**Background**

We build automatic assembly machines to order. Many of them press knurled M5 threaded inserts into plastic housings at two heads, which operators now load by hand. We need a two-lane vibratory bowl feeder that sorts loose inserts and blows them one at a time through two hoses to the heads. We expect to build 60 a year.

**Goals**

- 40 inserts a minute in each lane, through up to 8 m of hose.
- A charge of 2 kg, about 800 inserts.
- One full lane must not starve the other.
- A jam where inserts are singled out is cleared with a hex key, without losing the feeder's settings.
- Two-shift duty, 4,000 hours a year, indoors.
- Cost to make: no more than €7,000.

**Constraints**

- Insert: brass, 7.5 mm diameter, 10 mm long, 4.2 mm bore, 2.5 g, both ends alike.
- The heads take feed hose of 12 mm outside and 8 mm bore. One hose leaves straight down. The other leaves level toward the front, its axis at least 300 mm above the bench to clear the machine frame.
- Bench space for the feeding unit: 550 mm wide, 750 mm deep. Controls may stand beside it.
- Mass with controls and hoses: 65 kg at most, for two people to lift.
- Supply: 220 V, 50 Hz, 200 W at most; air at 5 bar through an 8 mm tube.
- Signals and the machine's stop circuit come through a 12-pole, A-coded M12 connector.
- Electrical equipment to IEC 60204-1. A stop must remove power from all motion and vent the cylinders. Releasing it must restart nothing.

## Design

**What a shot every 1.5 seconds asks**

Forty a minute leaves 1.5 s a shot. A 40 mm stroke at 300 mm/s takes 0.13 s. A lane with one slide uses 0.27 s out and back, so the insert must cover 8 m in 1.23 s, or 6.5 m/s. A lane with two slides in turn uses 0.53 s and needs 8.3 m/s. Strokes therefore cost rate, and each lane gets as few as its exit allows.

Two shifts at about 51 Hz make 51 × 3,600 × 4,000 = 7 × 10⁸ swings a year. The springs must stay below their endurance limit.

**One bowl, two poses**

The insert is longer than it is wide, so height tells standing from lying.

| Choice | Taken | Alternative | Why it loses |
|---|---|---|---|
| Bowls | one, pan 388 mm across | two with half the charge each | about 308 mm each: 616 mm side by side, against 550; also a second drive to pay for |
| Poses | lane A standing, lane B lying | standing in both | a drop outlet 42 mm long plus an R85 bend puts the level hose near 208 mm, against 300 |
| Drive | tuned leaf springs | magnet driving far from resonance | full swing needs 73 N m; the magnet alternates 10 N m |
| Drive base | iron cup, 16.5 kg | same outline, solid | about 14 kg more: 70 kg in all, against 65 |

Using both poses also means that fewer inserts fall back for another lap.

The spiral is 15 mm wide and climbs 58 mm in three turns. On the rim track a slanted plate leads standing inserts into lane A, while lying ones pass under it into the round groove of lane B. A notch drops lying strays from lane A. Each lane has an opening with an air jet. While a fibre sensor sees a standing queue on a rail, that jet blows further inserts back into the pan, so the other lane keeps filling.

**Shaking the bowl on 200 W**

Four packs of three leaves lean 30° at a radius of 88 mm. The bowl twists 0.16° each way, which is 1 mm end to end at 180 mm radius. It lifts by an estimated 0.16 mm each way; at 51 Hz that is (2π × 51)² × 0.16 mm = 16 m/s², so inserts hop.

The base swings against the bowl, so the springs see 0.32°, or 0.0056 rad, each way. At an estimated 13,000 N m/rad, full swing takes 73 N m. The magnet's 400 N gives 400 × 0.088 × tan 30° = 20 N m, half of it alternating. Resonance must supply a factor of seven. The drive should ring at roughly 52 to 54 Hz, an estimate, so the controller has variable frequency.

A twist also bends the leaves edgewise. Their 36 mm width therefore narrows to 16 mm between the clamps. Stress is estimated at 200 MPa.

The magnet stands on four threaded studs whose nuts set a 1 mm gap. The bowl's lift relative to the base, 88 × tan 30° × 0.0056 = 0.28 mm, leaves 0.7 mm at the closest.

**From a shaking rail to a still pocket**

Rail B ends 261 mm in front of the bowl's axis and 180 mm to its side. It swings 0.73 mm sideways and 0.5 mm endways. The 1 mm gap keeps 0.5 mm, and the escapement inlet flares from 8 to 11 mm. Each inlet floor lies 0.4 mm below its rail.

Each shuttle is a ground steel blade with 0.1 mm of play in its channel. A 16 mm cylinder gives π/4 × 16² × 0.5 = 100 N. Bringing 0.12 kg to 0.3 m/s within 5 mm takes about 1 N. The excess helps against dirt, and a locked screw stops the blade at the outlet.

- **Lane A:** the shuttle carries the insert over a drop hole. A 3 mm air hole, 2.7 mm off the axis, sends most of its air against the rim, not through the bore.
- **Lane B:** a second slide pushes a 6 mm tube through the pocket, 19.5 mm past the guide's face. Its tip is plugged and air leaves sideways, so it reaches the insert's rim through the 1.1 mm space around the tube.
- **Lane A's queue:** the second insert stands 3.85 − 3.60 = 0.25 mm in the blade's way. A ramp 0.5 mm deep eases it back. A 12 mm cylinder then holds the fourth insert with 56 N.

**Materials at 60 a year**

This volume pays for a sand-casting pattern, but not for dies.

| Pieces | Material | Process and what it asks |
|---|---|---|
| Drive base | cast iron | sand cast, turned, drilled; 1.5° draft |
| Spring blocks | steel C45 | milled; leaning seat cut on an angle plate |
| Leaves | spring steel | laser-cut from hardened strip, edges tumbled |
| Leaf spacers, clamps | mild steel S235 | laser-cut, zinc plated |
| Top plate | aluminium 6061-T6 | turned, drilled, counterbored |
| Bowl | aluminium 6061-T6, polyurethane lining | turned, spiral milled from the solid |
| Pan | aluminium 5052-H32 | laser-cut, wall rolled, welded |
| Rim track, rails | stainless 304 | laser-cut or sawn, lanes milled |
| Base plate, posts, station plates | aluminium 6061-T6 | laser-cut, sawn or milled |
| Guides | aluminium 7075-T6 | milled, clear anodised |
| Shuttles, wear plates | tool steel O1 | milled, hardened, ground |
| Hose outlets, rod forks | stainless 303 | turned |
| Nozzle; stop pad | stainless 304; acetal | turned |
| Box, drive cover | steel DC01 | laser-cut, folded or rolled, powder coated |

Magnet, cylinders, valves, sensors, controls, hoses and rubber mounts are bought. Three equal 16 × 40 cylinders keep spares and cost down.

**Air, leads and the stop**

Air passes a venting shut-off valve, filter regulator and soft-start dump valve to eight valves. The fibres that ride on the rails are a high-flex type with a 2 mm least bend. Feed hoses keep bends at R85 or more. Eleven leads pass through one gland in the box's back wall.

The stop button opens a safety relay. This cuts the magnet's mains and the valves' 24 V, and the dump valve vents. Motion returns only after a reset on the panel.

**Building and clearing it**

The stations go on the base plate first, then the valves and the drive, then the bowl. Slots in feet, posts and station plates set each escapement to its rail in three directions. The drive cover's halves come off sideways, so the magnet gap is set with the bowl on. Two screws release each inlet lid; the guide and its settings stay put.

**Check against the brief**

- **Rate:** to be tested. At 5 bar, lane A is estimated at 44 to 47 a minute through its full 11.4 m, and lane B at 38 to 40 through 9.3 m. Cut to 8 m, lane B comes out just over 40, too close for an estimate to settle; if it falls short, its slides must run faster than 300 mm/s. Its second slide is the price of the level exit. Coiling the hoses, as drawn, roughly halves both rates and misses 40, so they must be laid out without coils. The bowl must also be shown to sort 40 a minute into each lane.
- **Hose length:** met, 9.3 m in the shorter lane, against 8.
- **Charge of 2 kg:** estimated to lie just below the return window's sill; to be tested.
- **Lanes independent:** provided by the jets; to be tested. Ledges, notches and jets need trimming with real inserts.
- **Jam clearing:** met. The lid opens the inlet and the pocket at home with a hex key; the same key frees a jam at outlet A, where the guide lifts off its dowels and returns to its setting. At outlet B an insert can lock shuttle and guide together, and a screwed-in hose outlet would then need a spanner. Outlet B is therefore a flanged spigot, held by two M4 socket screws in the guide's front face. The same key takes it off, and the insert comes out through the 12 mm bore.
- **Duty:** to be tested. Leaf fatigue and lining friction are the weak spots; inserts climb more slowly as the lining polishes. Before release, the leaves' 200 MPa must be set against the endurance limit of their laser-cut edges and clamped ends. Each slide makes 40 × 60 × 4,000 = 9.6 million double strokes a year, a life that the cylinders' maker has yet to confirm.
- **Exits:** met, one down and one level at 361 mm, against at least 300, both with 12 × 8 mm hose.
- **Bench space:** met, about 480 × 670 mm over clamps, tubes and pan, against 550 × 750.
- **Mass:** met, estimated 56 kg, against 65.
- **Power:** to be tested. The magnet's 150 VA and about 42 W at 24 V with every valve on, plus the losses of supply and controller, come to about the whole 200 W. If the meter reads more, the PLC must keep fewer valves on at once.
- **Air supply and signal connector:** sizes met, with an 8 mm tube and a 12-pole, A-coded M12 socket. Whether 5 bar holds at the manifold while both lanes and a jet blow must be measured. The machine's two stop contacts are bridged at the relay for the trial; the bridge must come out before the feeder joins the machine.
- **Stop and IEC 60204-1:** functions provided, to be tested. A flush latching button is not an emergency-stop device, and the machine's stop circuit can't stand in for one when the feeder runs alone. The box therefore carries a latching emergency-stop button, a red 40 mm mushroom head on a yellow ground, with two direct-opening contacts for the relay.
- **Cost:** not costed; made and bought parts must be priced against €7,000 before release. One bowl, one drive, equal cylinders and no dies serve it.

design.py (build123d, millimetres) builds the pieces and their assembly, and ends with product, the parts list, where each made piece names the folder of its shop programs. Its other words: bodies: what moves as one, the first standing still; joins: how the copies of a body hold; joints: a tree, each at 0 in the pose drawn; stops: copies that meet at the end of a range; springs: their two ends; cables: drawn only; order: each copy with the way it comes from, and how far; show: about six seconds of the product at work; beside: lies by the product; flexes: a piece that bends as the hinge; yearly: how many are made in a year; spec: the ratings, loads, sizes and flows of such a product; drives: what moves each axis; tools: tool points with their payload. Part 1 of 4:

FILE: design.py
"""Two-lane vibratory bowl feeder that blows M5 threaded inserts, one at a time, through two hoses."""
from functools import cache
from math import acos, atan2, cos, degrees, hypot, pi, radians, sin, sqrt, tan

from build123d import *


# ---------------------------------------------------------------- standards
PITCH = {3: 0.5, 4: 0.7, 5: 0.8, 6: 1, 8: 1.25, 10: 1.5, 12: 1.75}  # ISO 261, coarse
FINE_PITCH, GLAND_D, GLAND_PITCH = 1, 12, 1.5  # cable glands M12 x 1.5
CLEAR = {3: 3.4, 4: 4.5, 5: 5.5, 6: 6.6, 8: 9, 10: 11, 12: 13.5}  # ISO 273, medium
HEAD = {3: 5.5, 4: 7, 5: 8.5, 6: 10, 8: 13, 10: 16, 12: 18}  # ISO 4762
KEY = {3: 2.5, 4: 3, 5: 4, 6: 5, 8: 6, 10: 8, 12: 10}
COUNTERBORE = {4: 8, 5: 10, 6: 11, 8: 15}
G18, G18_PITCH = 9.728, 0.907  # ISO 228 G1/8
DOWEL_D, DOWEL_TIGHT, DOWEL_SLIP = 4, 3.98, 4.03
WASHER_T = 1.6
INSERT_D, INSERT_L, INSERT_CHAMFER = 7.5, 10, 0.5  # the part that is fed; longer than wide, so that height tells standing from lying

# ---------------------------------------------------------------- base plate
PLATE_W, PLATE_T, PLATE_CORNER, BENCH_HOLE_IN, BENCH_SINK = 400, 12, 10, 19, 14
PLATE_L = 620  # rear edge
WINDOW, WINDOW_AT, WINDOW_R = (165, 50), (92.5, 149), 3
SPARE_HOLES = [(-160, 79), (26, 90), (173, 84), (189, 92), (187, 216)]
SINK_M8 = 18  # ISO 10642
CLIP_D, CLIP_TAIL, CLIP_AT = 6, 11, [((-140, 396), 80), ((135, 604), 12)]  # cable clips
PLATE_EARTH_AT = (160, 566)

# ---------------------------------------------------------------- drive
BOWL_X, BOWL_Y = -12, 476
MOUNT_D, MOUNT_H, MOUNT_STUD, MOUNT_R = 30, 30, 20, 110
BASE_R, BASE_H, BASE_DRAFT = 125, 88, 1.5
BASE_ROOM_R, BASE_DECK, BASE_FILLET = 98, 24, 8
REGISTER_R, REGISTER_H, DRIVE_EARTH_AT = 120.6, 14, (62, 62)
BASE_Z = PLATE_T + MOUNT_H
DECK_Z = BASE_Z + BASE_H
PACK_ANGLES = (0, 90, 180, 270)
BETWEEN_PACKS = [a + 45 for a in PACK_ANGLES]
PACK_R, PACK_LEAN, PACK_RISE, LEAVES = 88, 30, 141, 3
LEAF_W, LEAF_T, LEAF_FREE, LEAF_GRIP, SPACER_T, CLAMP_T = 36, 2, 80, 22, 1, 6
LEAF_WAIST = 16  # a twist of the bowl bends each leaf edgewise too, so its free length is narrow
PACK_T = LEAVES * LEAF_T + (LEAVES - 1) * SPACER_T
LEAF_BOLT, BOLT_XS = (LEAF_FREE + LEAF_GRIP) / 2, (-9, 9)
BLOCK_L, BLOCK_STEP, BLOCK_FOOT, BLOCK_SCREW_Y = 58, 38, 14, 48
BLOCK_H = PACK_RISE / 2 - LEAF_FREE / 2 * cos(radians(PACK_LEAN)) - PACK_T / 2 * sin(radians(PACK_LEAN))
BLOCK_Y = PACK_T / 2 / cos(radians(PACK_LEAN)) - PACK_RISE / 2 * tan(radians(PACK_LEAN))
TOP_R, TOP_T = 118, 24
TOP_Z = DECK_Z + PACK_RISE
SPIGOT_D, SPIGOT_FIT, SPIGOT_H = 30, 29.94, 4
BOWL_DOWEL_Y, DOWEL_SLOT = 105, (7, 4.04, 7)  # a radial slot clocks the bowl, so that the rail ends come back within 0.1
CORE, COIL, MAGNET_FOOT = (96, 40, 64), (64, 76, 42), (104, 90, 8)  # EI 96 core
ARMATURE_T, ARMATURE_SCREW_X, MAGNET_GAP = 20, 32, 1
MAGNET_Z = TOP_Z - ARMATURE_T - MAGNET_GAP - CORE[2] - MAGNET_FOOT[2]
JACK_STUDS, JACK_L, JACK_IN = [(x, y) for x in (-43, 43) for y in (-35, 35)], 90, 12
COVER_R, COVER_T, COVER_H = REGISTER_R + 0.05, 1.2, 151
COVER_SEAM, COVER_HOLES = 0.25, (10, 90, 170)  # degrees; two halves, which come off sideways, so that gap and springs are set with the bowl on
COVER_ANGLES = [half + a for half in (0, 180) for a in COVER_HOLES]
COVER_Z = DECK_Z - REGISTER_H
TWIST = 0.16  # degrees each way at full power, 1 mm from end to end at the rim track

# ---------------------------------------------------------------- bowl: heights from its underside
BOWL_Z = TOP_Z + TOP_T
BOWL_R, BOWL_H, FLOOR_T, BOWL_CHAMFER = 135, 83, 5, 14  # cut from the solid instead of welded from strip
LINING_T = 1  # sprayed polyurethane, 90 Shore A, friction 0.6 or more, on all that the inserts touch in bowl and pan; the gaps leave room for it
SPIRAL_START, SPIRAL_W, SPIRAL_RISES = 86, 15, (12, 12, 12, 12, 5, 5)  # a rise for each half turn
HALF_TURNS = len(SPIRAL_RISES)
EXIT_Y = -106
RETURN_Z, RETURN_H = 34, 13 + 2 * LINING_T  # window from the pan to the spiral: a full charge lies under its sill, and a tumbling insert (11.9) passes
RETURN_W, RETURN_R, RETURN_DEEP = 136, 6.5, 56  # it begins where the pan is still 35 wide
DEFLECTOR_R, DEFLECTOR_L, DEFLECTOR_H = 100, 97, RETURN_H - 0.2  # it lies along a tangent to this radius
WIPER_ANGLE, WIPER_SLANT, WIPER, WIPER_Z = 10, 35, (28, 3, 8), 72 + 2 * LINING_T  # lets one layer of inserts pass
CONE_R, CONE_H, CONE_EDGE, CONE_FLAT = 70, 10, 0.8, 14
PAN_R, PAN_R2, PAN_FLAT, PAN_START, PAN_KNEE = 192, 168, 4, 200, 35
PAN_FLOOR_T, PAN_WALL_T, PAN_HIGH, PAN_LOW = 3, 2, 77, 48
PAN_Z = RETURN_Z - PAN_FLOOR_T
PAN_FALL, PAN_CLIMB, PAN_END = (44, 36), (-76, -86), -96  # degrees along each arc of the wall
PAN_C2 = ((PAN_R - PAN_R2) * cos(radians(PAN_KNEE)) + PAN_FLAT * sin(radians(PAN_KNEE)),
          (PAN_R - PAN_R2) * sin(radians(PAN_KNEE)) - PAN_FLAT * cos(radians(PAN_KNEE)))
TRACK_TOP, TRACK_T, TRACK_WALL = 71, 12, 3
TRACK_Z = TRACK_TOP - TRACK_T
LANE_W, LANE_DEEP, GROOVE_DEEP = 8, 8, 8.4  # lane A carries inserts standing, groove B lying
LANE_A_R, LANE_B_R, LANE_A_END, GROOVE_START, RIB_START = 170, 180, -45, 134, 110
TRACK_MID = (LANE_A_R + LANE_B_R) / 2
ENTRY_W = LANE_B_R - LANE_A_R + LANE_W
TRACK_W, OUTER_WALL_R = ENTRY_W + 2 * TRACK_WALL, TRACK_MID + ENTRY_W / 2
ENTRY_Y, ENTRY_R, STUB_L = -123, 80, 68
ENTRY_C = (-sqrt((TRACK_MID - ENTRY_R) ** 2 - (ENTRY_Y + ENTRY_R) ** 2), ENTRY_Y + ENTRY_R)
ENTRY_END = degrees(atan2(ENTRY_C[1], ENTRY_C[0])) % 360
SKIRT_T, SKIRT_X, SKIRT_H = 2, -24, (46, 32)
LEDGE, LEDGE_R, NOTCH_CORNER = (150, 138), 179.2, 3.5  # here one file stays on, along the outer wall; the rest fall into the pan
LEDGE_CANT, LEDGE_CLIMB, LEDGE_DROP = 7, 1.2, 0.4  # the ledge leans to the wall, and climbs so that both its ends are steps down
SELECTOR, SELECTOR_R = (130, 113, 104), 184.5  # its edge leads standing inserts in to lane A, lying ones pass under it
NOTCH, NOTCH_R = (88, 72), 171.5  # lane A tips inserts inward here: standing ones lean on the keeper, lying ones fall
OVERFLOW, OVERFLOW_R = (59, 48), 181  # while rail B is full, a jet blows its inserts out here, so that lane A goes on filling
SPILL, SPILL_R = (40, 31), 167  # while rail A is full, a jet blows its inserts inward here, so that lane B goes on filling
JET_EAR, JET_HOLDER, JET_HOLDER_END, JET_HOLE = 4, (40, 12, 15), 5, 3.1
JET_X, JET_Z, JET_AIM = {"A": 30, "B": 6}, 8.5, 45
JET_D, JET_WALL, JET_BEND, JET_TAIL, JET_REACH, JET_TIP = 3, 0.5, 6, 16, 25, 12
KEEPER, KEEPER_R = (99, 41), (148, 166.2)
EAR_R, EAR_W, EAR_ANGLES = 155, 14, (204, 170, 128, 95, 45, -5)
BAR, ARM_L = 10, 27
STRIP_T, STRIP_TRAVEL, ENTRY_COVER, ENTRY_COVER_SCREW, HOLD_DOWN, HOLD_DOWN_SCREW = 1.5, 4, (44, 44), 18, (38, 24), 8
LIFT, LIFTED = 3, 3  # the first three plates stand on spacers, over the standing inserts
RAIL_L, RAIL_W, RAIL_GAP, RAIL_SCREW_Y, RAIL_SENSOR_X = 193, 20, 1, 7, 40
RAIL_H = {"A": TRACK_T + LIFT, "B": TRACK_T}
COVER_SCREWS = [(90, RAIL_SCREW_Y), (170, -RAIL_SCREW_Y)]
SENSOR_SCREWS = [(RAIL_SENSOR_X, y) for y in (-RAIL_SCREW_Y, RAIL_SCREW_Y)]
SENSOR_BLOCK = (12, RAIL_W, 8)
STRUT_ROOT, STRUT_HEADING, STRUT_L = {"A": -95.5, "B": -45}, {"A": -68, "B": -45}, {"A": 105, "B": 135}

# ---------------------------------------------------------------- escapements: x along the shuttle, y up the rail
STROKE = 40
GUIDE_X, GUIDE_Y, GUIDE_H, GUIDE_CORNER, WEAR_T = (-12, 62), (-14, 38), 24, 17, 8
CHANNEL_W, CHANNEL_H, CHANNEL_END, PASSAGE_D = {"A": INSERT_D + 0.3, "B": INSERT_L + 0.3}, 16, 56, 8.2
SHUTTLE_W, SHUTTLE_H, SHUTTLE_X = {s: w - 0.1 for s, w in CHANNEL_W.items()}, 15.9, (-65, 10)
SHUTTLE_PIN_X, SHUTTLE_PIN_D, TAIL_W, TAIL_X, TAIL_TAPER = -59, 4.2, 7.7, -52, 10
INLET_W, INLET_MOUTH, INLET_FLARE = 8, 11, 12  # the mouth takes the rail's swing of 0.7 each way, and is longer than an insert
INLET_FLOOR, INLET_ROOF, INLET_END = {"A": 0, "B": 4}, {"A": 11.8, "B": 12.8}, 5  # each inlet opens into its channel over the full height
LID_X, LID_Y, LID_T, LID_TONGUE, LID_SCREWS = (-7, 14), (8, GUIDE_Y[1]), 4, INLET_W - 0.4, [(9, 15), (9, 31)]  # with the lid off, inlet and pocket can be cleared
POCKET_W, POCKET_H, POCKET_D, DROP_D = 8.4, 10.6, 8.4, 8.6
RAMP_DEEP, RAMP_ANGLE = 0.5, 10  # a ramp behind pocket A eases the second insert out of the channel, and the full flank then shuts the inlet against the blow air
RAMP_X = (-POCKET_W / 2 - RAMP_DEEP / tan(radians(RAMP_ANGLE)), -POCKET_W / 2)
STOP_AFTER = 8  # the queue stop shuts when shuttle A has gone so far, with its ramp past the queue
POCKET_SLOT = 6.4  # pocket B is open to the shuttle's tip, so that the shuttle can't pinch the nozzle, whichever moves first
AIR_D, AIR_X, AIR_Y = 3, -2.6, 0.7  # the air meets the rim of a standing insert, not its bore
SIGHT_W, SIGHT_Y = 2.5, {"A": -2.7, "B": -4.3}  # by the far wall, where only a seated insert is seen
STOP_SCREW_Z = 13
AXIS_Z = WEAR_T + CHANNEL_H / 2
STEP_DOWN = 0.4  # each escapement lies a little lower than its rail
GUIDE_SCREWS, GUIDE_DOWELS = [(-7, -9), (20, -9), (20, 28), (49, 22)], [(8, -9), (54, 10)]
FORK_D, FORK_L, FORK_SLOT, FORK_DEEP, FORK_PIN, STUD_L, FORK_RELIEF = 14, 26, 8, 14, 21, 8, (3, 1.1)
CYL_SIDE, CYL_PITCH, CYL_ROD, CYL_L, CYL_NOSE, CYL_PORT = 29, 18, 8, 35 + STROKE, 4.5, 6  # bore 16, hole pattern of ISO 21287
STOP_SIDE, STOP_PITCH, STOP_ROD, STOP_L, STOP_STROKE = 27.5, 16, 6, 40, 5  # bore 12
STOP_Y, STOP_Z, STOP_SPACER, PAD_D, PAD_HOLE, PAD_L = 3 * INSERT_D, 14, 14, 4, 4.3, 16.5
PAD_STUD, PAD_RELIEF, PAD_CHAMFER, SPACER_BORE = 6, (2.3, 1.1), 0.4, 7
NOSE_X = SHUTTLE_PIN_X - FORK_PIN - CYL_NOSE
BRACKET_T, BRACKET_W, BRACKET_H, BRACKET_BORE, BRACKET_SCREW = 10, 40, 32, 16, 15.5
NOZZLE_D, NOZZLE_BORE, NOZZLE_L, NOZZLE_TIP, NOZZLE_CHAMFER, NOZZLE_GUIDE = 6, 3, 94, 6.5, 0.4, 6.2
NOZZLE_IN, NOZZLE_THREAD = 8, 14  # screwed into the head with sealant, and locked by a nut
NOZZLE_PLUG, NOZZLE_PORT_D, NOZZLE_PORT_BACK = 8, 2.5, 11  # the tip is plugged and the air leaves sideways, so that it meets the insert's rim, not its bore
HEAD_W, HEAD_L, HEAD_H, HEAD_PORT, HEAD_AIR_D = 18, 64, 25, 18, 4.2
HEAD_GAP = 0.5  # the head runs just over the plate, which keeps it from turning
HEAD_TOP = HEAD_GAP + HEAD_H - AXIS_Z
HEAD_Y = NOZZLE_TIP + NOZZLE_L - NOZZLE_IN
NOZZLE_REAR = HEAD_Y + HEAD_L + CYL_NOSE + CYL_L
OUTLET_D, OUTLET_L, OUTLET_THREAD, STEM_D, STEM_L = 16, 42, 8.5, 10, 16
OUTLET_RELIEF, OUTLET_FLATS = (10.6, 2), (14, 8)
OUTLET_FIT, OUTLET_BODY, OUTLET_FLANGE, OUTLET_SCREWS = 11.95, 14, (35, 15.5, 5), [(-12.5, 0), (12.5, 0)]  # outlet B comes off with a hex key, when an insert locks shuttle and guide
OUTLET_MOUTH, OUTLET_LEAD = 9.2, 15  # a cone of so many degrees a side leads the insert in
OUTLET_CONE = (OUTLET_MOUTH - PASSAGE_D) / 2 / tan(radians(OUTLET_LEAD))
HOSE_D, HOSE_BORE = 12, 8
CUFF_D, CUFF_TAPER, CUFF_SQUEEZE = 13.4, 4, 0.25  # the hose where it is stretched over the stem, and what the clip presses in
DECK_T, DECK_SUNK, DECK_TRAVEL = 10, 6.5, 6  # each station plate slides on its post, square to the slots of the foot
STATION_OUTLINE = {
    "A": [(-160, -18), (-90, -18), (-76, -32), (62, -32), (62, 21), (45, 38), (-72, 38), (-92, 18), (-160, 18)],
    "B": [(-86, -20), (62, -20), (62, 38), (60, 44), (60, NOZZLE_REAR + 12), (17, NOZZLE_REAR + 12), (17, 38), (-14, 38), (-32, 20), (-86, 20)]}
STATION_Z = {"A": BOWL_Z + TRACK_TOP - LANE_DEEP - STEP_DOWN - WEAR_T,
             "B": BOWL_Z + TRACK_TOP - GROOVE_DEEP - STEP_DOWN - WEAR_T - INLET_FLOOR["B"]}

# ---------------------------------------------------------------- posts and what stands on the plate
POST_W, POST_T, POST_SCREW, UPPER_L, LOWER_L = 40, 15, 11, 210, 180
POST_AT = {"A": ((0, -22.5), 0), "B": ((24.5, 119), 90)}
POST_SLOTS, POST_TAPS, POST_TRAVEL = (23, 57), (126, 160), 20
FOOT_W, FOOT_T, FOOT_L, FOOT_SCREW_X, FOOT_SCREW_YS, FOOT_TRAVEL = 50, 12, {"A": 125, "B": 64}, 14, {"A": (47, 109), "B": (47,)}, 10
REGULATOR_AT, REGULATOR_TAP_Z, REGULATOR_TAP_XS = (12, -40), 80, (-14, -4)
MANIFOLD, MANIFOLD_AT, MANIFOLD_SCREWS = (50, 146, 25), (66, 296), [(x, y) for x in (-8, 8) for y in (-68, 68)]
VALVES, VALVE_PITCH, VALVE, VALVE_PORT, VALVE_SCREWS = 8, 16, (60, 15, 27), 9.5, [(-23, -4), (23, 4)]
VALVE_YS = [(k - (VALVES - 1) / 2) * VALVE_PITCH for k in range(VALVES)]
DUMP, DUMP_AT, DUMP_TURN, DUMP_SCREWS, DUMP_LEAD = (50, 26, 28), (-92, 262), 70, [(-16, -9), (-16, 9)], (12, 0, 60)
DIN_W, DIN_H, DIN_T, DIN_SHORT, DIN_LONG, DIN_HOLE_IN = 35, 7.5, 1, 56, 170, 7  # EN 60715
AMPLIFIER = (10, 70, 32)
AMPLIFIER_RAILS = [((-153, 165), 0), ((160, 520), 90)]
JUNCTION, JUNCTION_AT, JUNCTION_SCREW = (30, 110, 20), (-145, 305), 49
LEVEL_AT, LEVEL_POST_D, LEVEL_POST_L, LEVEL_ARM_D, LEVEL_ARM_L = (-186, 250), 12, 443, 10, 250
LEVEL_Z, LEVEL_HEADING, LEVEL_REACH = 440, 68, 220
LEVEL_FOOT, LEVEL_FOOT_SCREW = (26, 50, 25), 18
CROSS, CROSS_OFFSET, ROD_PLAY = (22, 44, 25), 15, 0.1

# ---------------------------------------------------------------- control box: from its front left corner
BOX_AT, BOX_TURN, BOX_W, BOX_D, BOX_FRONT, BOX_BACK = (373, 487), -3.5, 220, 170, 137, 187
BOX_T, BOX_R, BOX_GAP, BOX_FEET = 1.2, 1.5, 0.5, 3
SLOPE = degrees(atan2(BOX_BACK - BOX_FRONT, BOX_D))
SLOPE_L = hypot(BOX_BACK - BOX_FRONT, BOX_D)
PANEL, PANEL_CUT, PANEL_AT, SCREEN = (148, 110), (138, 100), (110, 84), (100, 62)
BUTTON_AT, BUTTON_HOLE, BUTTON_PLATE, ROCKER_AT, ROCKER_CUT = (32, 97), 22.3, (60, 1), (28, 27), (22, 19.2)
SIDE_GLAND, SHELL_SCREW_YS, SHELL_SCREW_Z, FLANGE_H, CLINCH_HOLE, GLAND_HOLE = (145, 33), (25, 120), 14, 22, 5.4, 12.5
LOOM_GLAND, BACK_GLANDS, LOOM_THREAD, LOOM_HOLE = (24, 95), [(204, 40), (204, 75)], 25, 25.5
LOOM_LEADS, LOOM_BORE, LOOM_PITCH = VALVES + 3, 3.2, 3.8
HOST_AT, HOST_THREAD, HOST_HOLE = (24, 145), 16, 16.2  # socket M12, 12 pins, IEC 61076-2-101, for the assembly machine
HATCH, HATCH_CUT, HATCH_CORNER, HATCH_AT, HATCH_EARTH = (150, 136), (122, 112), 5, (118, 110), (40, 30)  # in the back wall, at the breaker and the terminals
HATCH_SCREWS = [(x, y) for x in (-69, 69) for y in (-40, 40)]
SUPPLY, SUPPLY_AT, SUPPLY_SCREWS = (99, 82, 30), (162, 45), [(x, y) for x in (-37, 37) for y in (-31, 31)]
BOARD, BOARD_AT, BOARD_LIFT = (100, 60, 1.6), (59, 54), 8
BOARD_SCREWS = [(x, y) for x in (-46, 46) for y in (-26, 26)]
OUTPUT_PLUGS, INPUT_PLUG, SUPPLY_PLUG = [(9 * k - 37, 22) for k in range(VALVES)], (6, -23), (43, -4)
BOX_RAIL_AT, EARTH_AT = (112, 127), (205, 105)
PLC, PLC_X, RELAY, RELAY_X, BREAKER, BREAKER_X = (100, 76, 60), -29, (22.5, 80, 100), 33, (36, 76, 68), 63
SHELL_EARTH, TOOTHED = (105, 45), (4.3, 8, 0.8)
BOX_FEET_AT = [(x, y) for x in (24, BOX_W - 8) for y in (12, BOX_D - 14)]
CONTROLLER, CONTROLLER_AT, CONTROLLER_TURN = (54, 155, 95), (660, 470), -10

# ---------------------------------------------------------------- what lies round the machine on trial
BIN, BIN_RIM, BIN_WALL, BINS = (340, 270, 130), 10, 2.5, [((105, -147), -5), ((-518, 507), 94.5)]
SPARE_COVERS = [((298, 268), 88), ((321, 266), 88), ((344, 264), 88)]
COIL_AT, COIL_R, COIL_PITCH, COIL_Z = {"A": (-406, 130), "B": (495, 35)}, {"A": 197, "B": 176}, 13, (7.2, 19.6)
LOOSE_AT, LOOSE_R, LOOSE_Z = (-368, 182), 156, 38
BAG_MOUTH, BAG_WAY = {"A": (-487, 372, 146), "B": (124, -244, 145)}, {"A": (-0.12, 1, -0.28), "B": (-0.56, 0.83, -0.02)}
BAG_FILM, BAG_ROWS = 0.4, [(10, 6.4, 6.4), (50, 34, 12), (120, 70, 15), (185, 86, 8), (240, 84, 2)]  # along, half width, half height

UP, DOWN, LEFT, RIGHT, FRONT, BACK = (0, 0, 1), (0, 0, -1), (-1, 0, 0), (1, 0, 0), (0, -1, 0), (0, 1, 0)
LOW, HIGH, CORNER = (Align.CENTER, Align.CENTER, Align.MIN), (Align.CENTER, Align.CENTER, Align.MAX), (Align.MIN,) * 3


# ================================================================ features
def polar(r, angle, centre=(0, 0)):
    return centre[0] + r * cos(radians(angle)), centre[1] + r * sin(radians(angle))


def at(point, way=UP):
    """A place whose z axis points the given way."""
    return Plane(origin=point, z_dir=way).location


def turned(xy, angle, z=0):
    return Location((*xy, z), (0, 0, angle))


def on(z, points):
    return [(x, y, z) for x, y in points]


def flat(place, points):
    """Where points of a placed piece fall in plan."""
    return [tuple((place * Pos(*p)).position)[:2] for p in points]


def bore(d, depth, way, points):
    with Locations(*[at(p, way) for p in points]):
        Cylinder(d / 2, depth, align=LOW, mode=Mode.SUBTRACT)


def tapped(size, depth, way, points, pitch=None):
    """A blind thread; its core hole runs three pitches deeper."""
    pitch = pitch or PITCH[size]
    bore(round(size - pitch + 0.001, 1), depth + 3 * pitch, way, points)
    bore(size, depth, way, points)


def counterbored(size, depth, way, points):
    bore(CLEAR[size], depth, way, points)
    bore(COUNTERBORE[size], size + 0.5, way, points)


def boss(d, length, way, points):
    with Locations(*[at(p, way) for p in points]):
        Cylinder(d / 2, length, align=LOW)


def block(xs, ys, zs, mode=Mode.ADD):
    with Locations((min(xs), min(ys), min(zs))):
        Box(*[max(v) - min(v) for v in (xs, ys, zs)], align=CORNER, mode=mode)


def both(size):
    return -size / 2, size / 2


def arc(r, start, end, centre=(0, 0)):
    return Edge.make_three_point_arc(*[polar(r, a, centre) for a in (start, (start + end) / 2, end)])


def sector(inner, outer, start, end, centre=(0, 0)):
    """A piece of a ring, from the larger angle to the smaller."""
    return Face(Wire([arc(outer, end, start, centre), Edge.make_line(polar(outer, start, centre), polar(inner, start, centre)),
                      arc(inner, start, end, centre), Edge.make_line(polar(inner, end, centre), polar(outer, end, centre))]))


def outline(points, plane=Plane.XY):
    return plane * Face(Wire.make_polygon(points))


def spun(points):
    """Revolves a half section, given as (radius, height), about z."""
    revolve(outline(points, Plane.XZ), Axis.Z)


def hexagon(across_flats, height, z=0, mode=Mode.ADD):
    extrude(outline([polar(across_flats / sqrt(3), 60 * k) for k in range(6)], Plane.XY.offset(z)), height, dir=UP, mode=mode)


# ================================================================ frames that place the groups
DRIVE = Pos(BOWL_X, BOWL_Y, 0)
BOWL = Pos(BOWL_X, BOWL_Y, BOWL_Z)
PACKS = [DRIVE * Rot(0, 0, a) * Pos(PACK_R, 0, DECK_Z + PACK_RISE / 2) for a in PACK_ANGLES]
LOWER_ENDS, UPPER_ENDS = PACKS, [p * Rot(180, 0, 0) for p in PACKS]
LEAN = Rot(-PACK_LEAN, 0, 0) * Rot(90, 0, 0)  # y up the leaf, z away from its block
SEAT = Pos(0, BLOCK_Y, -PACK_RISE / 2)
RAIL = {"A": turned(polar(LANE_A_R, LANE_A_END), LANE_A_END - 90, TRACK_Z), "B": turned((LANE_B_R, -STUB_L), -90, TRACK_Z)}
STRUT = {s: turned(polar(BOWL_R, STRUT_ROOT[s]), STRUT_HEADING[s], TRACK_Z - BAR) for s in "AB"}
STATION = {s: turned(flat(BOWL * RAIL[s], [(RAIL_L + RAIL_GAP + GUIDE_Y[1], 0)])[0], turn, STATION_Z[s]) for s, turn in (("A", LANE_A_END), ("B", 0))}
POST = {s: STATION[s] * turned(*POST_AT[s], -STATION_Z[s]) for s in "AB"}
UPPER_Z = {s: STATION_Z[s] - DECK_T - UPPER_L for s in "AB"}
FOOT = {s: POST[s] * Pos(0, -POST_T / 2, PLATE_T) for s in "AB"}
LOWER = {s: POST[s] * Pos(0, POST_T, PLATE_T + FOOT_T) for s in "AB"}
FOOT_SCREWS = {s: [(x, y) for x in (-FOOT_SCREW_X, FOOT_SCREW_X) for y in FOOT_SCREW_YS[s]] for s in "AB"}
POST_SCREWS = [(-POST_SCREW, 0), (POST_SCREW, 0)]
BRACKET_SCREWS = [(BRACKET_T / 2, y) for y in (-BRACKET_SCREW, BRACKET_SCREW)]
CYL_SCREWS = [(BRACKET_T, y, AXIS_Z + z) for y in both(CYL_PITCH) for z in both(CYL_PITCH)]
SHUTTLE_BRACKET, NOZZLE_BRACKET = Pos(NOSE_X, 0, 0), turned((STROKE, NOZZLE_REAR), 90)
BRACKETS = [STATION["A"] * SHUTTLE_BRACKET, STATION["B"] * SHUTTLE_BRACKET, STATION["B"] * NOZZLE_BRACKET]
CYLINDERS = [*[STATION[s] * Plane((NOSE_X - CYL_L, 0, AXIS_Z), DOWN, RIGHT).location for s in "AB"],
             STATION["B"] * Plane((STROKE, NOZZLE_REAR, AXIS_Z), UP, FRONT).location]
STOP = STATION["A"] * Plane((GUIDE_X[0] - STOP_SPACER - STOP_L, STOP_Y, STOP_Z), FRONT, RIGHT).location
STOP_SCREWS = [(x, -STOP_PITCH / 2) for x in both(STOP_PITCH)]
HEAD_AT = STATION["B"] * Pos(STROKE, HEAD_Y, AXIS_Z)
OUTLETS = [STATION["A"] * at((STROKE, 0, -DECK_T), DOWN), STATION["B"] * Plane((STROKE, GUIDE_Y[0], AXIS_Z), RIGHT, FRONT).location]
CLIPS = [turned(xy, a, PLATE_T) for xy, a in CLIP_AT]
ISLAND = Pos(*MANIFOLD_AT, PLATE_T)
DUMP_PLACE = turned(DUMP_AT, DUMP_TURN, PLATE_T)
VALVE_PLACES = [ISLAND * Pos(0, y, MANIFOLD[2]) for y in VALVE_YS]
REGULATOR = POST["A"] * Pos(*REGULATOR_AT, UPPER_Z["A"] + REGULATOR_TAP_Z)
SHORT_RAILS = [turned(xy, a, PLATE_T) for xy, a in AMPLIFIER_RAILS]
AMPLIFIERS = [*[SHORT_RAILS[0] * Pos(k * (AMPLIFIER[0] + 0.2), 0, DIN_H) for k in (-1, 0, 1)], SHORT_RAILS[1] * Pos(0, 0, DIN_H)]
CROSSES = [turned(LEVEL_AT, LEVEL_HEADING, LEVEL_Z), turned(LEVEL_AT, LEVEL_HEADING, LEVEL_Z) * Pos(LEVEL_REACH, 0, 0)]
BOX = turned(BOX_AT, BOX_TURN, BOX_FEET)
SLOPE_PLANE = Pos(0, 0, BOX_FRONT) * Rot(SLOPE, 0, 0)
BOX_RAIL = BOX * Pos(*BOX_RAIL_AT, BOX_T)
HATCH_PLACE = BOX * Plane((HATCH_AT[0], BOX_D, HATCH_AT[1]), RIGHT, FRONT).location  # z points into the box
CONTROL = turned(CONTROLLER_AT, CONTROLLER_TURN)


def rail_holes(length):
    return [(x, 0) for x in both(length - 2 * DIN_HOLE_IN)]


def strut_screws(side):
    """Where a strut crosses the two walls of its rail, in the rail's frame."""
    (x0, y0), (x1, y1) = flat(RAIL[side].inverse() * STRUT[side], [(0, 0), (1, 0)])
    return [(x0 + (x1 - x0) * (y - y0) / (y1 - y0), y) for y in (-RAIL_SCREW_Y, RAIL_SCREW_Y)]


# ================================================================ base plate and drive
def make_base_plate():
    with BuildPart() as plate:
        with BuildSketch() as plan:
            Rectangle(PLATE_W, PLATE_L, align=(Align.CENTER, Align.MIN))
            chamfer(plan.vertices(), PLATE_CORNER)
            with Locations(WINDOW_AT):
                RectangleRounded(*WINDOW, WINDOW_R, mode=Mode.SUBTRACT)
        extrude(amount=PLATE_T)
        mounts = [polar(MOUNT_R, a, (BOWL_X, BOWL_Y)) for a in BETWEEN_PACKS]
        bench = [(x, y) for x in both(PLATE_W - 2 * BENCH_HOLE_IN) for y in (BENCH_HOLE_IN, PLATE_L - BENCH_HOLE_IN)]
        bore(CLEAR[8], PLATE_T, UP, on(0, mounts + bench))
        for sink, places in ((SINK_M8, [at(p, UP) for p in on(0, mounts)]), (BENCH_SINK, [at(p, DOWN) for p in on(PLATE_T, bench)])):
            with Locations(*places):
                Cone(sink / 2, CLEAR[8] / 2, (sink - CLEAR[8]) / 2, align=LOW, mode=Mode.SUBTRACT)
        bore(6, PLATE_T, UP, on(0, SPARE_HOLES + [p for s in "AB" for p in flat(FOOT[s], FOOT_SCREWS[s])]))
        bore(5, PLATE_T, UP, on(0, flat(Pos(*LEVEL_AT), [(0, y) for y in both(2 * LEVEL_FOOT_SCREW)])))
        small = flat(ISLAND, MANIFOLD_SCREWS) + flat(Pos(*JUNCTION_AT), [(0, y) for y in both(2 * JUNCTION_SCREW)])
        small += [p for clip in CLIPS for p in flat(clip, [(0, CLIP_TAIL)])] + flat(DUMP_PLACE, DUMP_SCREWS) + [PLATE_EARTH_AT]
        bore(4, PLATE_T, UP, on(0, small + [p for rail in SHORT_RAILS for p in flat(rail, rail_holes(DIN_SHORT))]))
    return plate.part


def block_screws(side):
    """The screws of the lower (1) or upper (-1) spring blocks, about the drive's axis."""
    return [p for a in PACK_ANGLES for p in flat(Rot(0, 0, a), [(PACK_R + x, side * (BLOCK_Y + BLOCK_SCREW_Y)) for x in BOLT_XS])]


def base_casting(stock=0):
    """The drive base as cast, with stock on its two faces."""
    draft = tan(radians(BASE_DRAFT))
    with BuildPart() as casting:
        with BuildSketch(Plane.XZ) as section:
            room = BASE_H - BASE_DECK
            Polygon((BASE_ROOM_R + stock * draft, -stock), (BASE_R - (BASE_H + stock) * draft, -stock), (BASE_R + stock * draft, BASE_H + stock),
                    (0, BASE_H + stock), (0, room), (BASE_ROOM_R - room * draft, room), align=None)
            fillet([v for v in section.vertices() if v.X > 1 and abs(v.Y - room) < 0.01], BASE_FILLET)
        revolve(axis=Axis.Z)
    return casting.part


def make_drive_base():
    with BuildPart() as base:
        add(base_casting())
        with BuildSketch(Plane.XY.offset(BASE_H)):  # register for the cover
            Circle(BASE_R + 1)
            Circle(REGISTER_R, mode=Mode.SUBTRACT)
        extrude(amount=-REGISTER_H, mode=Mode.SUBTRACT)
        chamfer(base.faces().sort_by(Axis.Z)[-1].edges(), 1)
        bore(GLAND_D, BASE_DECK, DOWN, [(0, 0, BASE_H)])  # for the gland of the magnet's cable
        tapped(8, JACK_IN + 1, DOWN, on(BASE_H, block_screws(1) + JACK_STUDS))
        tapped(4, 9, DOWN, [(*DRIVE_EARTH_AT, BASE_H)])
        tapped(8, MOUNT_STUD + 2, UP, on(0, [polar(MOUNT_R, a) for a in BETWEEN_PACKS]))
        for a in COVER_ANGLES:
            tapped(4, 9, (*polar(-1, a), 0), [(*polar(REGISTER_R, a), BASE_H - REGISTER_H / 2)])
    return base.part


def make_spring_block():
    lean = radians(PACK_LEAN)
    with BuildPart() as seat:
        with BuildSketch(Plane.YZ):
            Polygon((0, 0), (BLOCK_L, 0), (BLOCK_L, BLOCK_FOOT), (BLOCK_STEP, BLOCK_FOOT), (BLOCK_STEP, BLOCK_H), (BLOCK_H * tan(lean), BLOCK_H), align=None)
        extrude(amount=LEAF_W / 2, both=True)
        bore(CLEAR[8], BLOCK_FOOT, UP, [(x, BLOCK_SCREW_Y, 0) for x in BOLT_XS])
        bolt_z = BLOCK_H - LEAF_GRIP / 2 * cos(lean)
        tapped(8, 19, (0, cos(lean), -sin(lean)), [(x, bolt_z * tan(lean), bolt_z) for x in BOLT_XS])
    return seat.part


def bolted_strip(length, thickness, holes):
    with BuildPart() as strip:
        with BuildSketch():
            RectangleRounded(LEAF_W, length, 1.5)
            with Locations(*[(x, y) for x in BOLT_XS for y in holes]):
                Circle(CLEAR[8] / 2, mode=Mode.SUBTRACT)
        extrude(amount=thickness)
    return strip.part


def make_leaf_spring():
    with BuildPart() as leaf:
        add(bolted_strip(LEAF_FREE + 2 * LEAF_GRIP, LEAF_T, (-LEAF_BOLT, LEAF_BOLT)))
        with BuildSketch():
            with Locations(*[(x, 0) for x in both(LEAF_W)]):
                SlotOverall(LEAF_FREE, LEAF_W - LEAF_WAIST, rotation=90)
        extrude(amount=LEAF_T, mode=Mode.SUBTRACT)
    return leaf.part


def make_leaf_spacer():
    return bolted_strip(LEAF_GRIP, SPACER_T, (0,))


def make_leaf_clamp():
    return bolted_strip(LEAF_GRIP, CLAMP_T, (0,))


def make_top_plate():
    with BuildPart() as plate:
        Cylinder(TOP_R, TOP_T, align=LOW)
        boss(SPIGOT_FIT, SPIGOT_H, UP, [(0, 0, TOP_T)])
        chamfer(plate.edges().filter_by(GeomType.CIRCLE).filter_by(lambda e: e.radius > SPIGOT_D or e.center().Z > TOP_T + 1), 1)
        bore(12, TOP_T + SPIGOT_H, UP, [(0, 0, 0)])
        bore(8, TOP_T, UP, on(0, block_screws(-1)))
        counterbored(8, TOP_T, DOWN, [(x, 0, TOP_T) for x in both(2 * ARMATURE_SCREW_X)])
        bore(DOWEL_TIGHT, TOP_T, UP, [(0, BOWL_DOWEL_Y, 0)])
    return plate.part


def make_drive_cover():
    with BuildPart() as cover:
        with BuildSketch():
            add(sector(COVER_R, COVER_R + COVER_T, 180 - COVER_SEAM, COVER_SEAM))
        extrude(amount=COVER_H, dir=UP)
        for a in COVER_HOLES:
            bore(CLEAR[5], 4, (*polar(1, a), 0), [(*polar(COVER_R - 1, a), REGISTER_H / 2)])
    return cover.part


# ================================================================ bowl and its tooling
def half_turn(k):
    """Wall radius, centre, starting angle and starting height of one half turn of the spiral; it climbs clockwise."""
    side = 1 if k % 2 == 0 else -1
    return SPIRAL_START + SPIRAL_W / 4 + k * SPIRAL_W / 2, (0, side * SPIRAL_W / 4), -90 * side, FLOOR_T + sum(SPIRAL_RISES[:max(k, 0)])


def spiral_room(k):
    """All that lies above one half turn of track."""
    (wall, centre, start, z), rise = half_turn(k), SPIRAL_RISES[k]
    edges = [turned(centre, start, z) * Edge.make_helix(2 * rise, rise, r, lefthand=True) for r in (wall - SPIRAL_W - 3, wall + 3)]
    above = Solid.extrude(Face.make_surface_from_curves(*edges), (0, 0, BOWL_H))
    return above & (turned(centre, start + 90) * Solid.make_cylinder(wall, 2 * BOWL_H))


def return_window():
    """The mouth of the way back from the pan."""
    mouth = outline([(-RETURN_W / 2, RETURN_Z), (RETURN_W / 2, RETURN_Z), (RETURN_W / 2, RETURN_Z + RETURN_H), (-RETURN_W / 2, RETURN_Z + RETURN_H)], Plane.XZ.offset(BOWL_R))
    return mouth.fillet_2d(RETURN_R, mouth.vertices())


@cache
def make_bowl():
    rooms = [spiral_room(k) for k in range(HALF_TURNS)]
    with BuildPart() as bowl:
        Cylinder(BOWL_R, BOWL_H, align=LOW)
        chamfer(bowl.edges().filter_by(GeomType.CIRCLE).sort_by(Axis.Z)[0], BOWL_CHAMFER)
        chamfer(bowl.edges().filter_by(GeomType.CIRCLE).sort_by(Axis.Z)[-1], 1)
        with BuildSketch(Plane.XY.offset(FLOOR_T)):  # floor
            for wall, centre, start, _ in map(half_turn, (-2, -1)):
                add(Face(Wire([arc(wall, start - 180, start, centre), Edge.make_line(polar(wall, start, centre), polar(wall, start - 180, centre))])))
        extrude(amount=BOWL_H, mode=Mode.SUBTRACT)
        for room in rooms:
            add(room, mode=Mode.SUBTRACT)
        block((-BOWL_R, 0), (-BOWL_R - 1, EXIT_Y), (TRACK_Z, BOWL_H), Mode.SUBTRACT)  # seat of the rim track
        extrude(return_window(), RETURN_DEEP, dir=BACK, mode=Mode.SUBTRACT)
        bore(SPIGOT_D, FLOOR_T, UP, [(0, 0, 0)])
        with BuildSketch():
            with Locations((0, BOWL_DOWEL_Y)):
                SlotOverall(*DOWEL_SLOT[:2], rotation=90)
        extrude(amount=DOWEL_SLOT[2], mode=Mode.SUBTRACT)
    return bowl.part


def make_floor_cone():
    with BuildPart() as cone:
        spun([(CLEAR[12] / 2, 0), (CONE_R, 0), (CONE_R, CONE_EDGE), (CONE_FLAT, CONE_H), (CLEAR[12] / 2, CONE_H)])
    return cone.part


PAN_TIP = polar(PAN_R2, PAN_END, PAN_C2)
DEFLECTOR_HEADING = degrees(atan2(PAN_TIP[1], PAN_TIP[0]) - acos(DEFLECTOR_R / hypot(*PAN_TIP))) - 90
DEFLECTOR = turned(PAN_TIP, DEFLECTOR_HEADING, PAN_Z + PAN_FLOOR_T)
WIPER_ROOT = polar(half_turn(HALF_TURNS - 1)[0], WIPER_ANGLE, half_turn(HALF_TURNS - 1)[1])
WIPER_PLACE = turned(WIPER_ROOT, WIPER_ANGLE - 90 - WIPER_SLANT, WIPER_Z)


def make_pan_floor():
    root = DEFLECTOR_HEADING + 90 + degrees(acos((DEFLECTOR_R + PAN_FLOOR_T) / BOWL_R))
    with BuildPart() as floor:
        with BuildSketch():
            with BuildLine():
                add([arc(PAN_R, PAN_START, PAN_KNEE), arc(PAN_R2, PAN_KNEE, PAN_END, PAN_C2), arc(BOWL_R, PAN_START, root)])
                Line(polar(PAN_R, PAN_KNEE), polar(PAN_R2, PAN_KNEE, PAN_C2))
                Polyline(PAN_TIP, *flat(DEFLECTOR, [(0, PAN_FLOOR_T)]), polar(BOWL_R, root))
                Line(polar(BOWL_R, PAN_START), polar(PAN_R, PAN_START))
            make_face()
        extrude(amount=PAN_FLOOR_T, dir=UP)
    return floor.part


def make_pan_wall():
    def ramp(r, angles, centre, sign):
        half, plane = r * radians(angles[0] - angles[1]) / 2, Plane((*polar(r, sum(angles) / 2, centre), 0), (*polar(sign, sum(angles) / 2 - 90), 0), (*polar(-sign, sum(angles) / 2), 0))
        extrude(outline([(-half, PAN_HIGH - PAN_Z), (half, PAN_LOW - PAN_Z), (half + 1, PAN_LOW - PAN_Z), (half + 1, PAN_HIGH), (-half, PAN_HIGH)], plane), 6, both=True, mode=Mode.SUBTRACT)

    with BuildPart() as wall:
        with BuildSketch():
            add([sector(PAN_R, PAN_R + PAN_WALL_T, PAN_START, PAN_KNEE), sector(PAN_R2, PAN_R2 + PAN_WALL_T, PAN_KNEE, PAN_END, PAN_C2)])
            with Locations(turned(polar(PAN_R, PAN_KNEE), PAN_KNEE)):
                Rectangle(PAN_WALL_T, PAN_FLAT, align=(Align.MIN, Align.MAX))
        extrude(amount=PAN_HIGH - PAN_Z, dir=UP)
        low = Pos(0, 0, PAN_LOW - PAN_Z)  # the wall dips under the two rails
        extrude(low * sector(PAN_R - 9, PAN_R + 9, PAN_FALL[1], PAN_KNEE - 5), PAN_HIGH, dir=UP, mode=Mode.SUBTRACT)
        extrude(low * sector(PAN_R2 - 9, PAN_R2 + 9, PAN_KNEE, PAN_CLIMB[0], PAN_C2), PAN_HIGH, dir=UP, mode=Mode.SUBTRACT)
        ramp(PAN_R + PAN_WALL_T / 2, PAN_FALL, (0, 0), 1)
        ramp(PAN_R2 + PAN_WALL_T / 2, PAN_CLIMB, PAN_C2, -1)
    return wall.part


def plain_plate(length, height, thickness):
    with BuildPart() as plate:
        with BuildSketch():
            Rectangle(length, height, align=(Align.MIN, Align.MIN))
        extrude(amount=thickness)
    return plate.part


def make_pan_start():
    return plain_plate(PAN_R - BOWL_R - 0.05, PAN_LOW - PAN_Z - PAN_FLOOR_T, PAN_FLOOR_T)


def make_pan_deflector():
    return plain_plate(DEFLECTOR_L, DEFLECTOR_H, PAN_FLOOR_T)


def make_wiper_blade():
    length, half, height = WIPER[0], WIPER[1] / 2, WIPER[2]
    mitre = half * tan(radians(90 - WIPER_SLANT))
    with BuildPart() as blade:
        with BuildSketch():
            Polygon((-mitre, -half), (length, -half), (length, half), (mitre, half), align=None)
        extrude(amount=height)
    return blade.part


def make_track_arm():
    with BuildPart() as arm:
        block((0, ARM_L), both(BAR), (0, BAR))
        bore(4, BAR, UP, [(EAR_R - BOWL_R, 0, 0)])
    return arm.part


def strut(side):
    mitre = BAR / 2 * tan(radians(STRUT_HEADING[side] - STRUT_ROOT[side]))
    with BuildPart() as bar:
        with BuildSketch():
            Polygon((-mitre, -BAR / 2), (STRUT_L[side], -BAR / 2), (STRUT_L[side], BAR / 2), (mitre, BAR / 2), align=None)
        extrude(amount=BAR)
        bore(CLEAR[3], BAR, UP, on(0, flat(STRUT[side].inverse() * RAIL[side], strut_screws(side))))
    return bar.part


def make_rail_strut_a():
    return strut("A")


def make_rail_strut_b():
    return strut("B")


def entry_band(width, end, start_x=0):
    """A band along the rim track's middle: out of the bowl, round the corner and along the ring to the angle end."""
    return [outline([(ENTRY_C[0], ENTRY_Y - width / 2), (start_x, ENTRY_Y - width / 2), (start_x, ENTRY_Y + width / 2), (ENTRY_C[0], ENTRY_Y + width / 2)]),
            sector(ENTRY_R - width / 2, ENTRY_R + width / 2, 270, ENTRY_END, ENTRY_C), sector(TRACK_MID - width / 2, TRACK_MID + width / 2, ENTRY_END, end)]


def notch(r, angles, side=EAR_R + 2):
    """Opens the track from one side as far as r."""
    room = sector(*sorted((r, side)), *angles)
    return room.fillet_2d(NOTCH_CORNER, [v for v in room.vertices() if abs(hypot(v.X, v.Y) - r) < 0.01])


def track_blank():
    inner = TRACK_MID - TRACK_W / 2
    with BuildPart() as blank:
        with BuildSketch() as plan:
            add(entry_band(TRACK_W, 0, -0.2))
            add(sector(inner, 2 * LANE_A_R - inner, 0, LANE_A_END))
            Polygon((LANE_A_R, 0), (LANE_A_R, -STUB_L), (LANE_B_R + RAIL_W / 2, -STUB_L), (LANE_B_R + RAIL_W / 2, -RAIL_W), (inner + TRACK_W, 0), align=None)
            with Locations(*[turned(polar(EAR_R, a), a) for a in EAR_ANGLES]):
                Circle(EAR_W / 2)
                Rectangle(inner - EAR_R + 1, EAR_W, align=(Align.MIN, Align.CENTER))
            add([notch(NOTCH_R, NOTCH), notch(SPILL_R, SPILL)], mode=Mode.SUBTRACT)
            fillet(plan.vertices().filter_by(lambda v: abs(v.X - LANE_A_R) < 0.01 and -STUB_L + 1 < v.Y < -1), 1)
        extrude(amount=TRACK_T, dir=UP)
    return blank.part


def make_rim_track():
    groove_z = TRACK_T - GROOVE_DEEP + LANE_W / 2
    with BuildPart() as track:
        add(track_blank())
        with BuildSketch(Plane.XY.offset(TRACK_T - LANE_DEEP)) as lanes:  # the wide entry, which narrows to lane A
            add(entry_band(ENTRY_W, RIB_START))
            add(sector(LANE_A_R - LANE_W / 2, LANE_A_R + LANE_W / 2, RIB_START, LANE_A_END - 1))
            fillet(lanes.vertices().sort_by_distance(polar(OUTER_WALL_R, RIB_START))[0], LANE_W / 2)
        extrude(amount=LANE_DEEP, dir=UP, mode=Mode.SUBTRACT)
        for room in (notch(OUTER_WALL_R, LEDGE), notch(OVERFLOW_R, OVERFLOW, PAN_R)):
            extrude(room, TRACK_T, dir=UP, mode=Mode.SUBTRACT)
        with BuildSketch(Plane.XZ) as groove:  # lying inserts settle in this groove
            with Locations((LANE_B_R, groove_z + LANE_W / 2)):
                SlotCenterToCenter(LANE_W, LANE_W - 0.01, rotation=90)
        section = groove.sketch.face()
        revolve(section, Axis.Z, GROOVE_START, mode=Mode.SUBTRACT)
        extrude(section, STUB_L, dir=FRONT, mode=Mode.SUBTRACT)
        with Locations((*polar(LANE_B_R, GROOVE_START), groove_z)):
            Sphere(LANE_W / 2 - 0.02, mode=Mode.SUBTRACT)
        bore(CLEAR[4], TRACK_T, UP, on(0, [polar(EAR_R, a) for a in EAR_ANGLES]))
    return track.part


LEDGE_PLACE = turned(polar(OUTER_WALL_R, sum(LEDGE) / 2), sum(LEDGE) / 2, TRACK_TOP - LANE_DEEP - LEDGE_DROP) * Rot(-LEDGE_CLIMB, LEDGE_CANT, 0)


def make_ledge_strip():
    half = (LEDGE[0] - LEDGE[1]) / 2 - 0.05
    with BuildPart() as strip:
        with BuildSketch():
            with Locations((-OUTER_WALL_R, 0)):
                add(notch(OUTER_WALL_R, (half, -half)))
                Circle(LEDGE_R, mode=Mode.SUBTRACT)
        extrude(amount=STRIP_T, dir=DOWN)
    return strip.part


def make_jet_holder():
    length, width, height = JET_HOLDER
    with BuildPart() as holder:
        block((-JET_HOLDER_END, length - JET_HOLDER_END), both(width), (0, height))
        bore(CLEAR[4], height, UP, [(0, 0, 0)])
        bore(JET_HOLE, width, BACK, [(x, -width / 2, JET_Z) for x in JET_X.values()])
        bore(3, height - JET_Z, DOWN, [(x, 0, height) for x in JET_X.values()])  # set screws
    return holder.part


def make_jet_tube():
    with BuildPart() as tube:
        with BuildLine(Plane.XZ) as path:
            FilletPolyline((0, -JET_TAIL), (0, JET_REACH), (JET_TIP, JET_REACH), radius=JET_BEND)
        with BuildSketch(Plane.XY.offset(-JET_TAIL)):
            Circle(JET_D / 2)
            Circle(JET_D / 2 - JET_WALL, mode=Mode.SUBTRACT)
        sweep(path=path.wire())
    return tube.part


SKIRT_R = ENTRY_R + TRACK_W / 2
SKIRT_Y = ENTRY_C[1] - SKIRT_R

def make_track_skirt():
    with BuildPart() as skirt:
        with BuildSketch():
            add(sector(SKIRT_R, SKIRT_R + SKIRT_T, 270, ENTRY_END, ENTRY_C))
            Polygon((ENTRY_C[0], SKIRT_Y - SKIRT_T), (SKIRT_X, SKIRT_Y - SKIRT_T), (SKIRT_X, SKIRT_Y), (ENTRY_C[0], SKIRT_Y), align=None)
        extrude(amount=SKIRT_H[1], dir=DOWN)
        gusset = [(ENTRY_C[0], -SKIRT_H[1]), (ENTRY_C[0] + SKIRT_H[0] - SKIRT_H[1], -SKIRT_H[0]), (SKIRT_X, -SKIRT_H[0]), (SKIRT_X, -SKIRT_H[1])]
        extrude(outline(gusset, Plane.XZ.offset(-SKIRT_Y)), SKIRT_T, dir=FRONT)
    return skirt.part


def make_selector_plate():
    start, knee, end = SELECTOR
    inner, outer = LANE_A_R + LANE_W / 2, TRACK_MID + TRACK_W / 2
    with BuildPart() as plate:
        with BuildSketch():
            with BuildLine():
                add([arc(outer, start, end), arc(inner, knee, end)])
                Polyline(polar(outer, start), polar(SELECTOR_R, start), polar(inner, knee))
                Line(polar(inner, end), polar(outer, end))
            make_face()
        extrude(amount=STRIP_T, dir=UP)
    return plate.part


def make_keeper_strip():
    with BuildPart() as strip:
        with BuildSketch() as plan:
            add(sector(*KEEPER_R, *KEEPER))
            fillet(plan.vertices(), 4)
            with Locations(*[polar(EAR_R, a) for a in EAR_ANGLES if KEEPER[1] < a < KEEPER[0]]):
                SlotCenterToCenter(STRIP_TRAVEL / 2, CLEAR[4], rotation=sum(KEEPER) / 2, mode=Mode.SUBTRACT)
        extrude(amount=STRIP_T, dir=UP)
    return strip.part


def rail(side):
    with BuildPart() as bar:
        block((0, RAIL_L), both(RAIL_W), (0, RAIL_H[side]))
        with BuildSketch(Plane.YZ):
            with Locations((0, RAIL_H[side])):
                if side == "A":
                    Rectangle(LANE_W, 2 * (LANE_DEEP + LIFT))
                else:
                    SlotOverall(2 * GROOVE_DEEP, LANE_W, rotation=90)
        extrude(amount=RAIL_L, mode=Mode.SUBTRACT)
        tapped(3, 8, DOWN, on(RAIL_H[side], COVER_SCREWS + SENSOR_SCREWS))
        tapped(3, 8, UP, on(0, strut_screws(side)))
    return bar.part


def make_rail_a():
    return rail("A")


def make_rail_b():
    return rail("B")


def make_rail_cover():
    with BuildPart() as cover:
        with BuildSketch():
            with Locations((RAIL_L / 2 + 3, 0)):
                RectangleRounded(RAIL_L - 6, RAIL_W + 2, 1)
            with Locations(*COVER_SCREWS, *SENSOR_SCREWS, (RAIL_SENSOR_X, 0)):
                Circle(CLEAR[3] / 2, mode=Mode.SUBTRACT)
        extrude(amount=STRIP_T)
    return cover.part


def slotted_plate(size, screw):
    with BuildPart() as plate:
        with BuildSketch():
            with Locations((size[0] / 2 - screw, 0)):
                RectangleRounded(*size, 2)
            SlotCenterToCenter(STRIP_TRAVEL, CLEAR[4], mode=Mode.SUBTRACT)
        extrude(amount=STRIP_T)
    return plate.part


def make_entry_cover():
    return slotted_plate(ENTRY_COVER, ENTRY_COVER_SCREW)


def make_hold_down_plate():
    return slotted_plate(HOLD_DOWN, HOLD_DOWN_SCREW)


def make_sensor_block():
    with BuildPart() as holder:
        Box(*SENSOR_BLOCK, align=LOW)
        bore(CLEAR[3], SENSOR_BLOCK[2], UP, [(0, y, 0) for _, y in SENSOR_SCREWS])
        bore(4, SENSOR_BLOCK[2], UP, [(0, 0, 0)])
    return holder.part


# ================================================================ posts
def post_foot(side):
    with BuildPart() as foot:
        with BuildSketch() as plan:
            Rectangle(FOOT_W, FOOT_L[side], align=(Align.CENTER, Align.MIN))
            chamfer(plan.vertices(), 2)
            with Locations(*FOOT_SCREWS[side]):
                SlotCenterToCenter(FOOT_TRAVEL, CLEAR[6], rotation=90, mode=Mode.SUBTRACT)
        extrude(amount=FOOT_T)
        counterbored(6, FOOT_T, UP, [(x, 1.5 * POST_T, 0) for x, _ in POST_SCREWS])
    return foot.part


def make_long_post_foot():
    return post_foot("A")


def make_short_post_foot():
    return post_foot("B")


def make_lower_post():
    with BuildPart() as post:
        Box(POST_W, POST_T, LOWER_L, align=LOW)
        tapped(6, 13, UP, on(0, POST_SCREWS))
        bore(6, POST_T, BACK, [(0, -POST_T / 2, z) for z in POST_TAPS])
    return post.part


def make_upper_post():
    with BuildPart() as post:
        Box(POST_W, POST_T, UPPER_L, align=LOW)
        with BuildSketch(Plane.XZ):  # these set the station's height
            with Locations(*[(0, z) for z in POST_SLOTS]):
                SlotCenterToCenter(POST_TRAVEL, CLEAR[6], rotation=90)
        extrude(amount=POST_T, both=True, mode=Mode.SUBTRACT)
        tapped(6, 14, DOWN, on(UPPER_L, POST_SCREWS))
        bore(4, POST_T, BACK, [(x, -POST_T / 2, REGULATOR_TAP_Z) for x in REGULATOR_TAP_XS])
    return post.part


# ================================================================ escapements
def station_plate(side):
    brackets = [SHUTTLE_BRACKET] if side == "A" else [SHUTTLE_BRACKET, NOZZLE_BRACKET]
    with BuildPart() as plate:
        with BuildSketch() as plan:
            Polygon(*STATION_OUTLINE[side], align=None)
            fillet(plan.vertices().filter_by(lambda v: (v.X, v.Y) == (17, GUIDE_Y[1]) or abs(v.Y) < 21 and -100 < v.X < -20 and v.X != -86), 7)
        extrude(amount=-DECK_T)
        bore(4, DECK_T, DOWN, on(0, GUIDE_SCREWS + [p for b in brackets for p in flat(b, BRACKET_SCREWS)]))
        bore(DOWEL_TIGHT, DECK_T, DOWN, on(0, GUIDE_DOWELS))
        for width, depth in ((CLEAR[6], DECK_T), (COUNTERBORE[6], DECK_SUNK)):
            with BuildSketch():
                with Locations(*flat(turned(*POST_AT[side]), POST_SCREWS)):
                    SlotCenterToCenter(DECK_TRAVEL, width, rotation=POST_AT[side][1])
            extrude(amount=-depth, mode=Mode.SUBTRACT)
        if side == "A":
            bore(12, DECK_T, DOWN, [(STROKE, 0, 0)])  # M12 x 1 for the hose outlet
    return plate.part


def make_station_plate_a():
    return station_plate("A")


def make_station_plate_b():
    return station_plate("B")


def guide_plan():
    (left, right), (front, back) = GUIDE_X, GUIDE_Y
    return outline([(left, front), (right, front), (right, back - GUIDE_CORNER), (right - GUIDE_CORNER, back), (left, back)])


def make_wear_plate():
    with BuildPart() as plate:
        extrude(guide_plan(), WEAR_T)
        bore(CLEAR[4], WEAR_T, UP, on(0, GUIDE_SCREWS + GUIDE_DOWELS))
        bore(DROP_D, WEAR_T, UP, [(STROKE, 0, 0)])
    return plate.part


def inlet_plan(end):
    """A flared mouth at the rail, a straight, and a round end about y = end."""
    half, mouth = INLET_W / 2, GUIDE_Y[1]
    edge = [(half, end), (half, mouth - INLET_FLARE), (INLET_MOUTH / 2, mouth), (INLET_MOUTH / 2, mouth + INLET_W)]
    return Face(Wire([*Wire.make_polygon(edge + [(-x, y) for x, y in edge[::-1]], close=False).edges(), arc(half, 180, 360, (0, end))]))
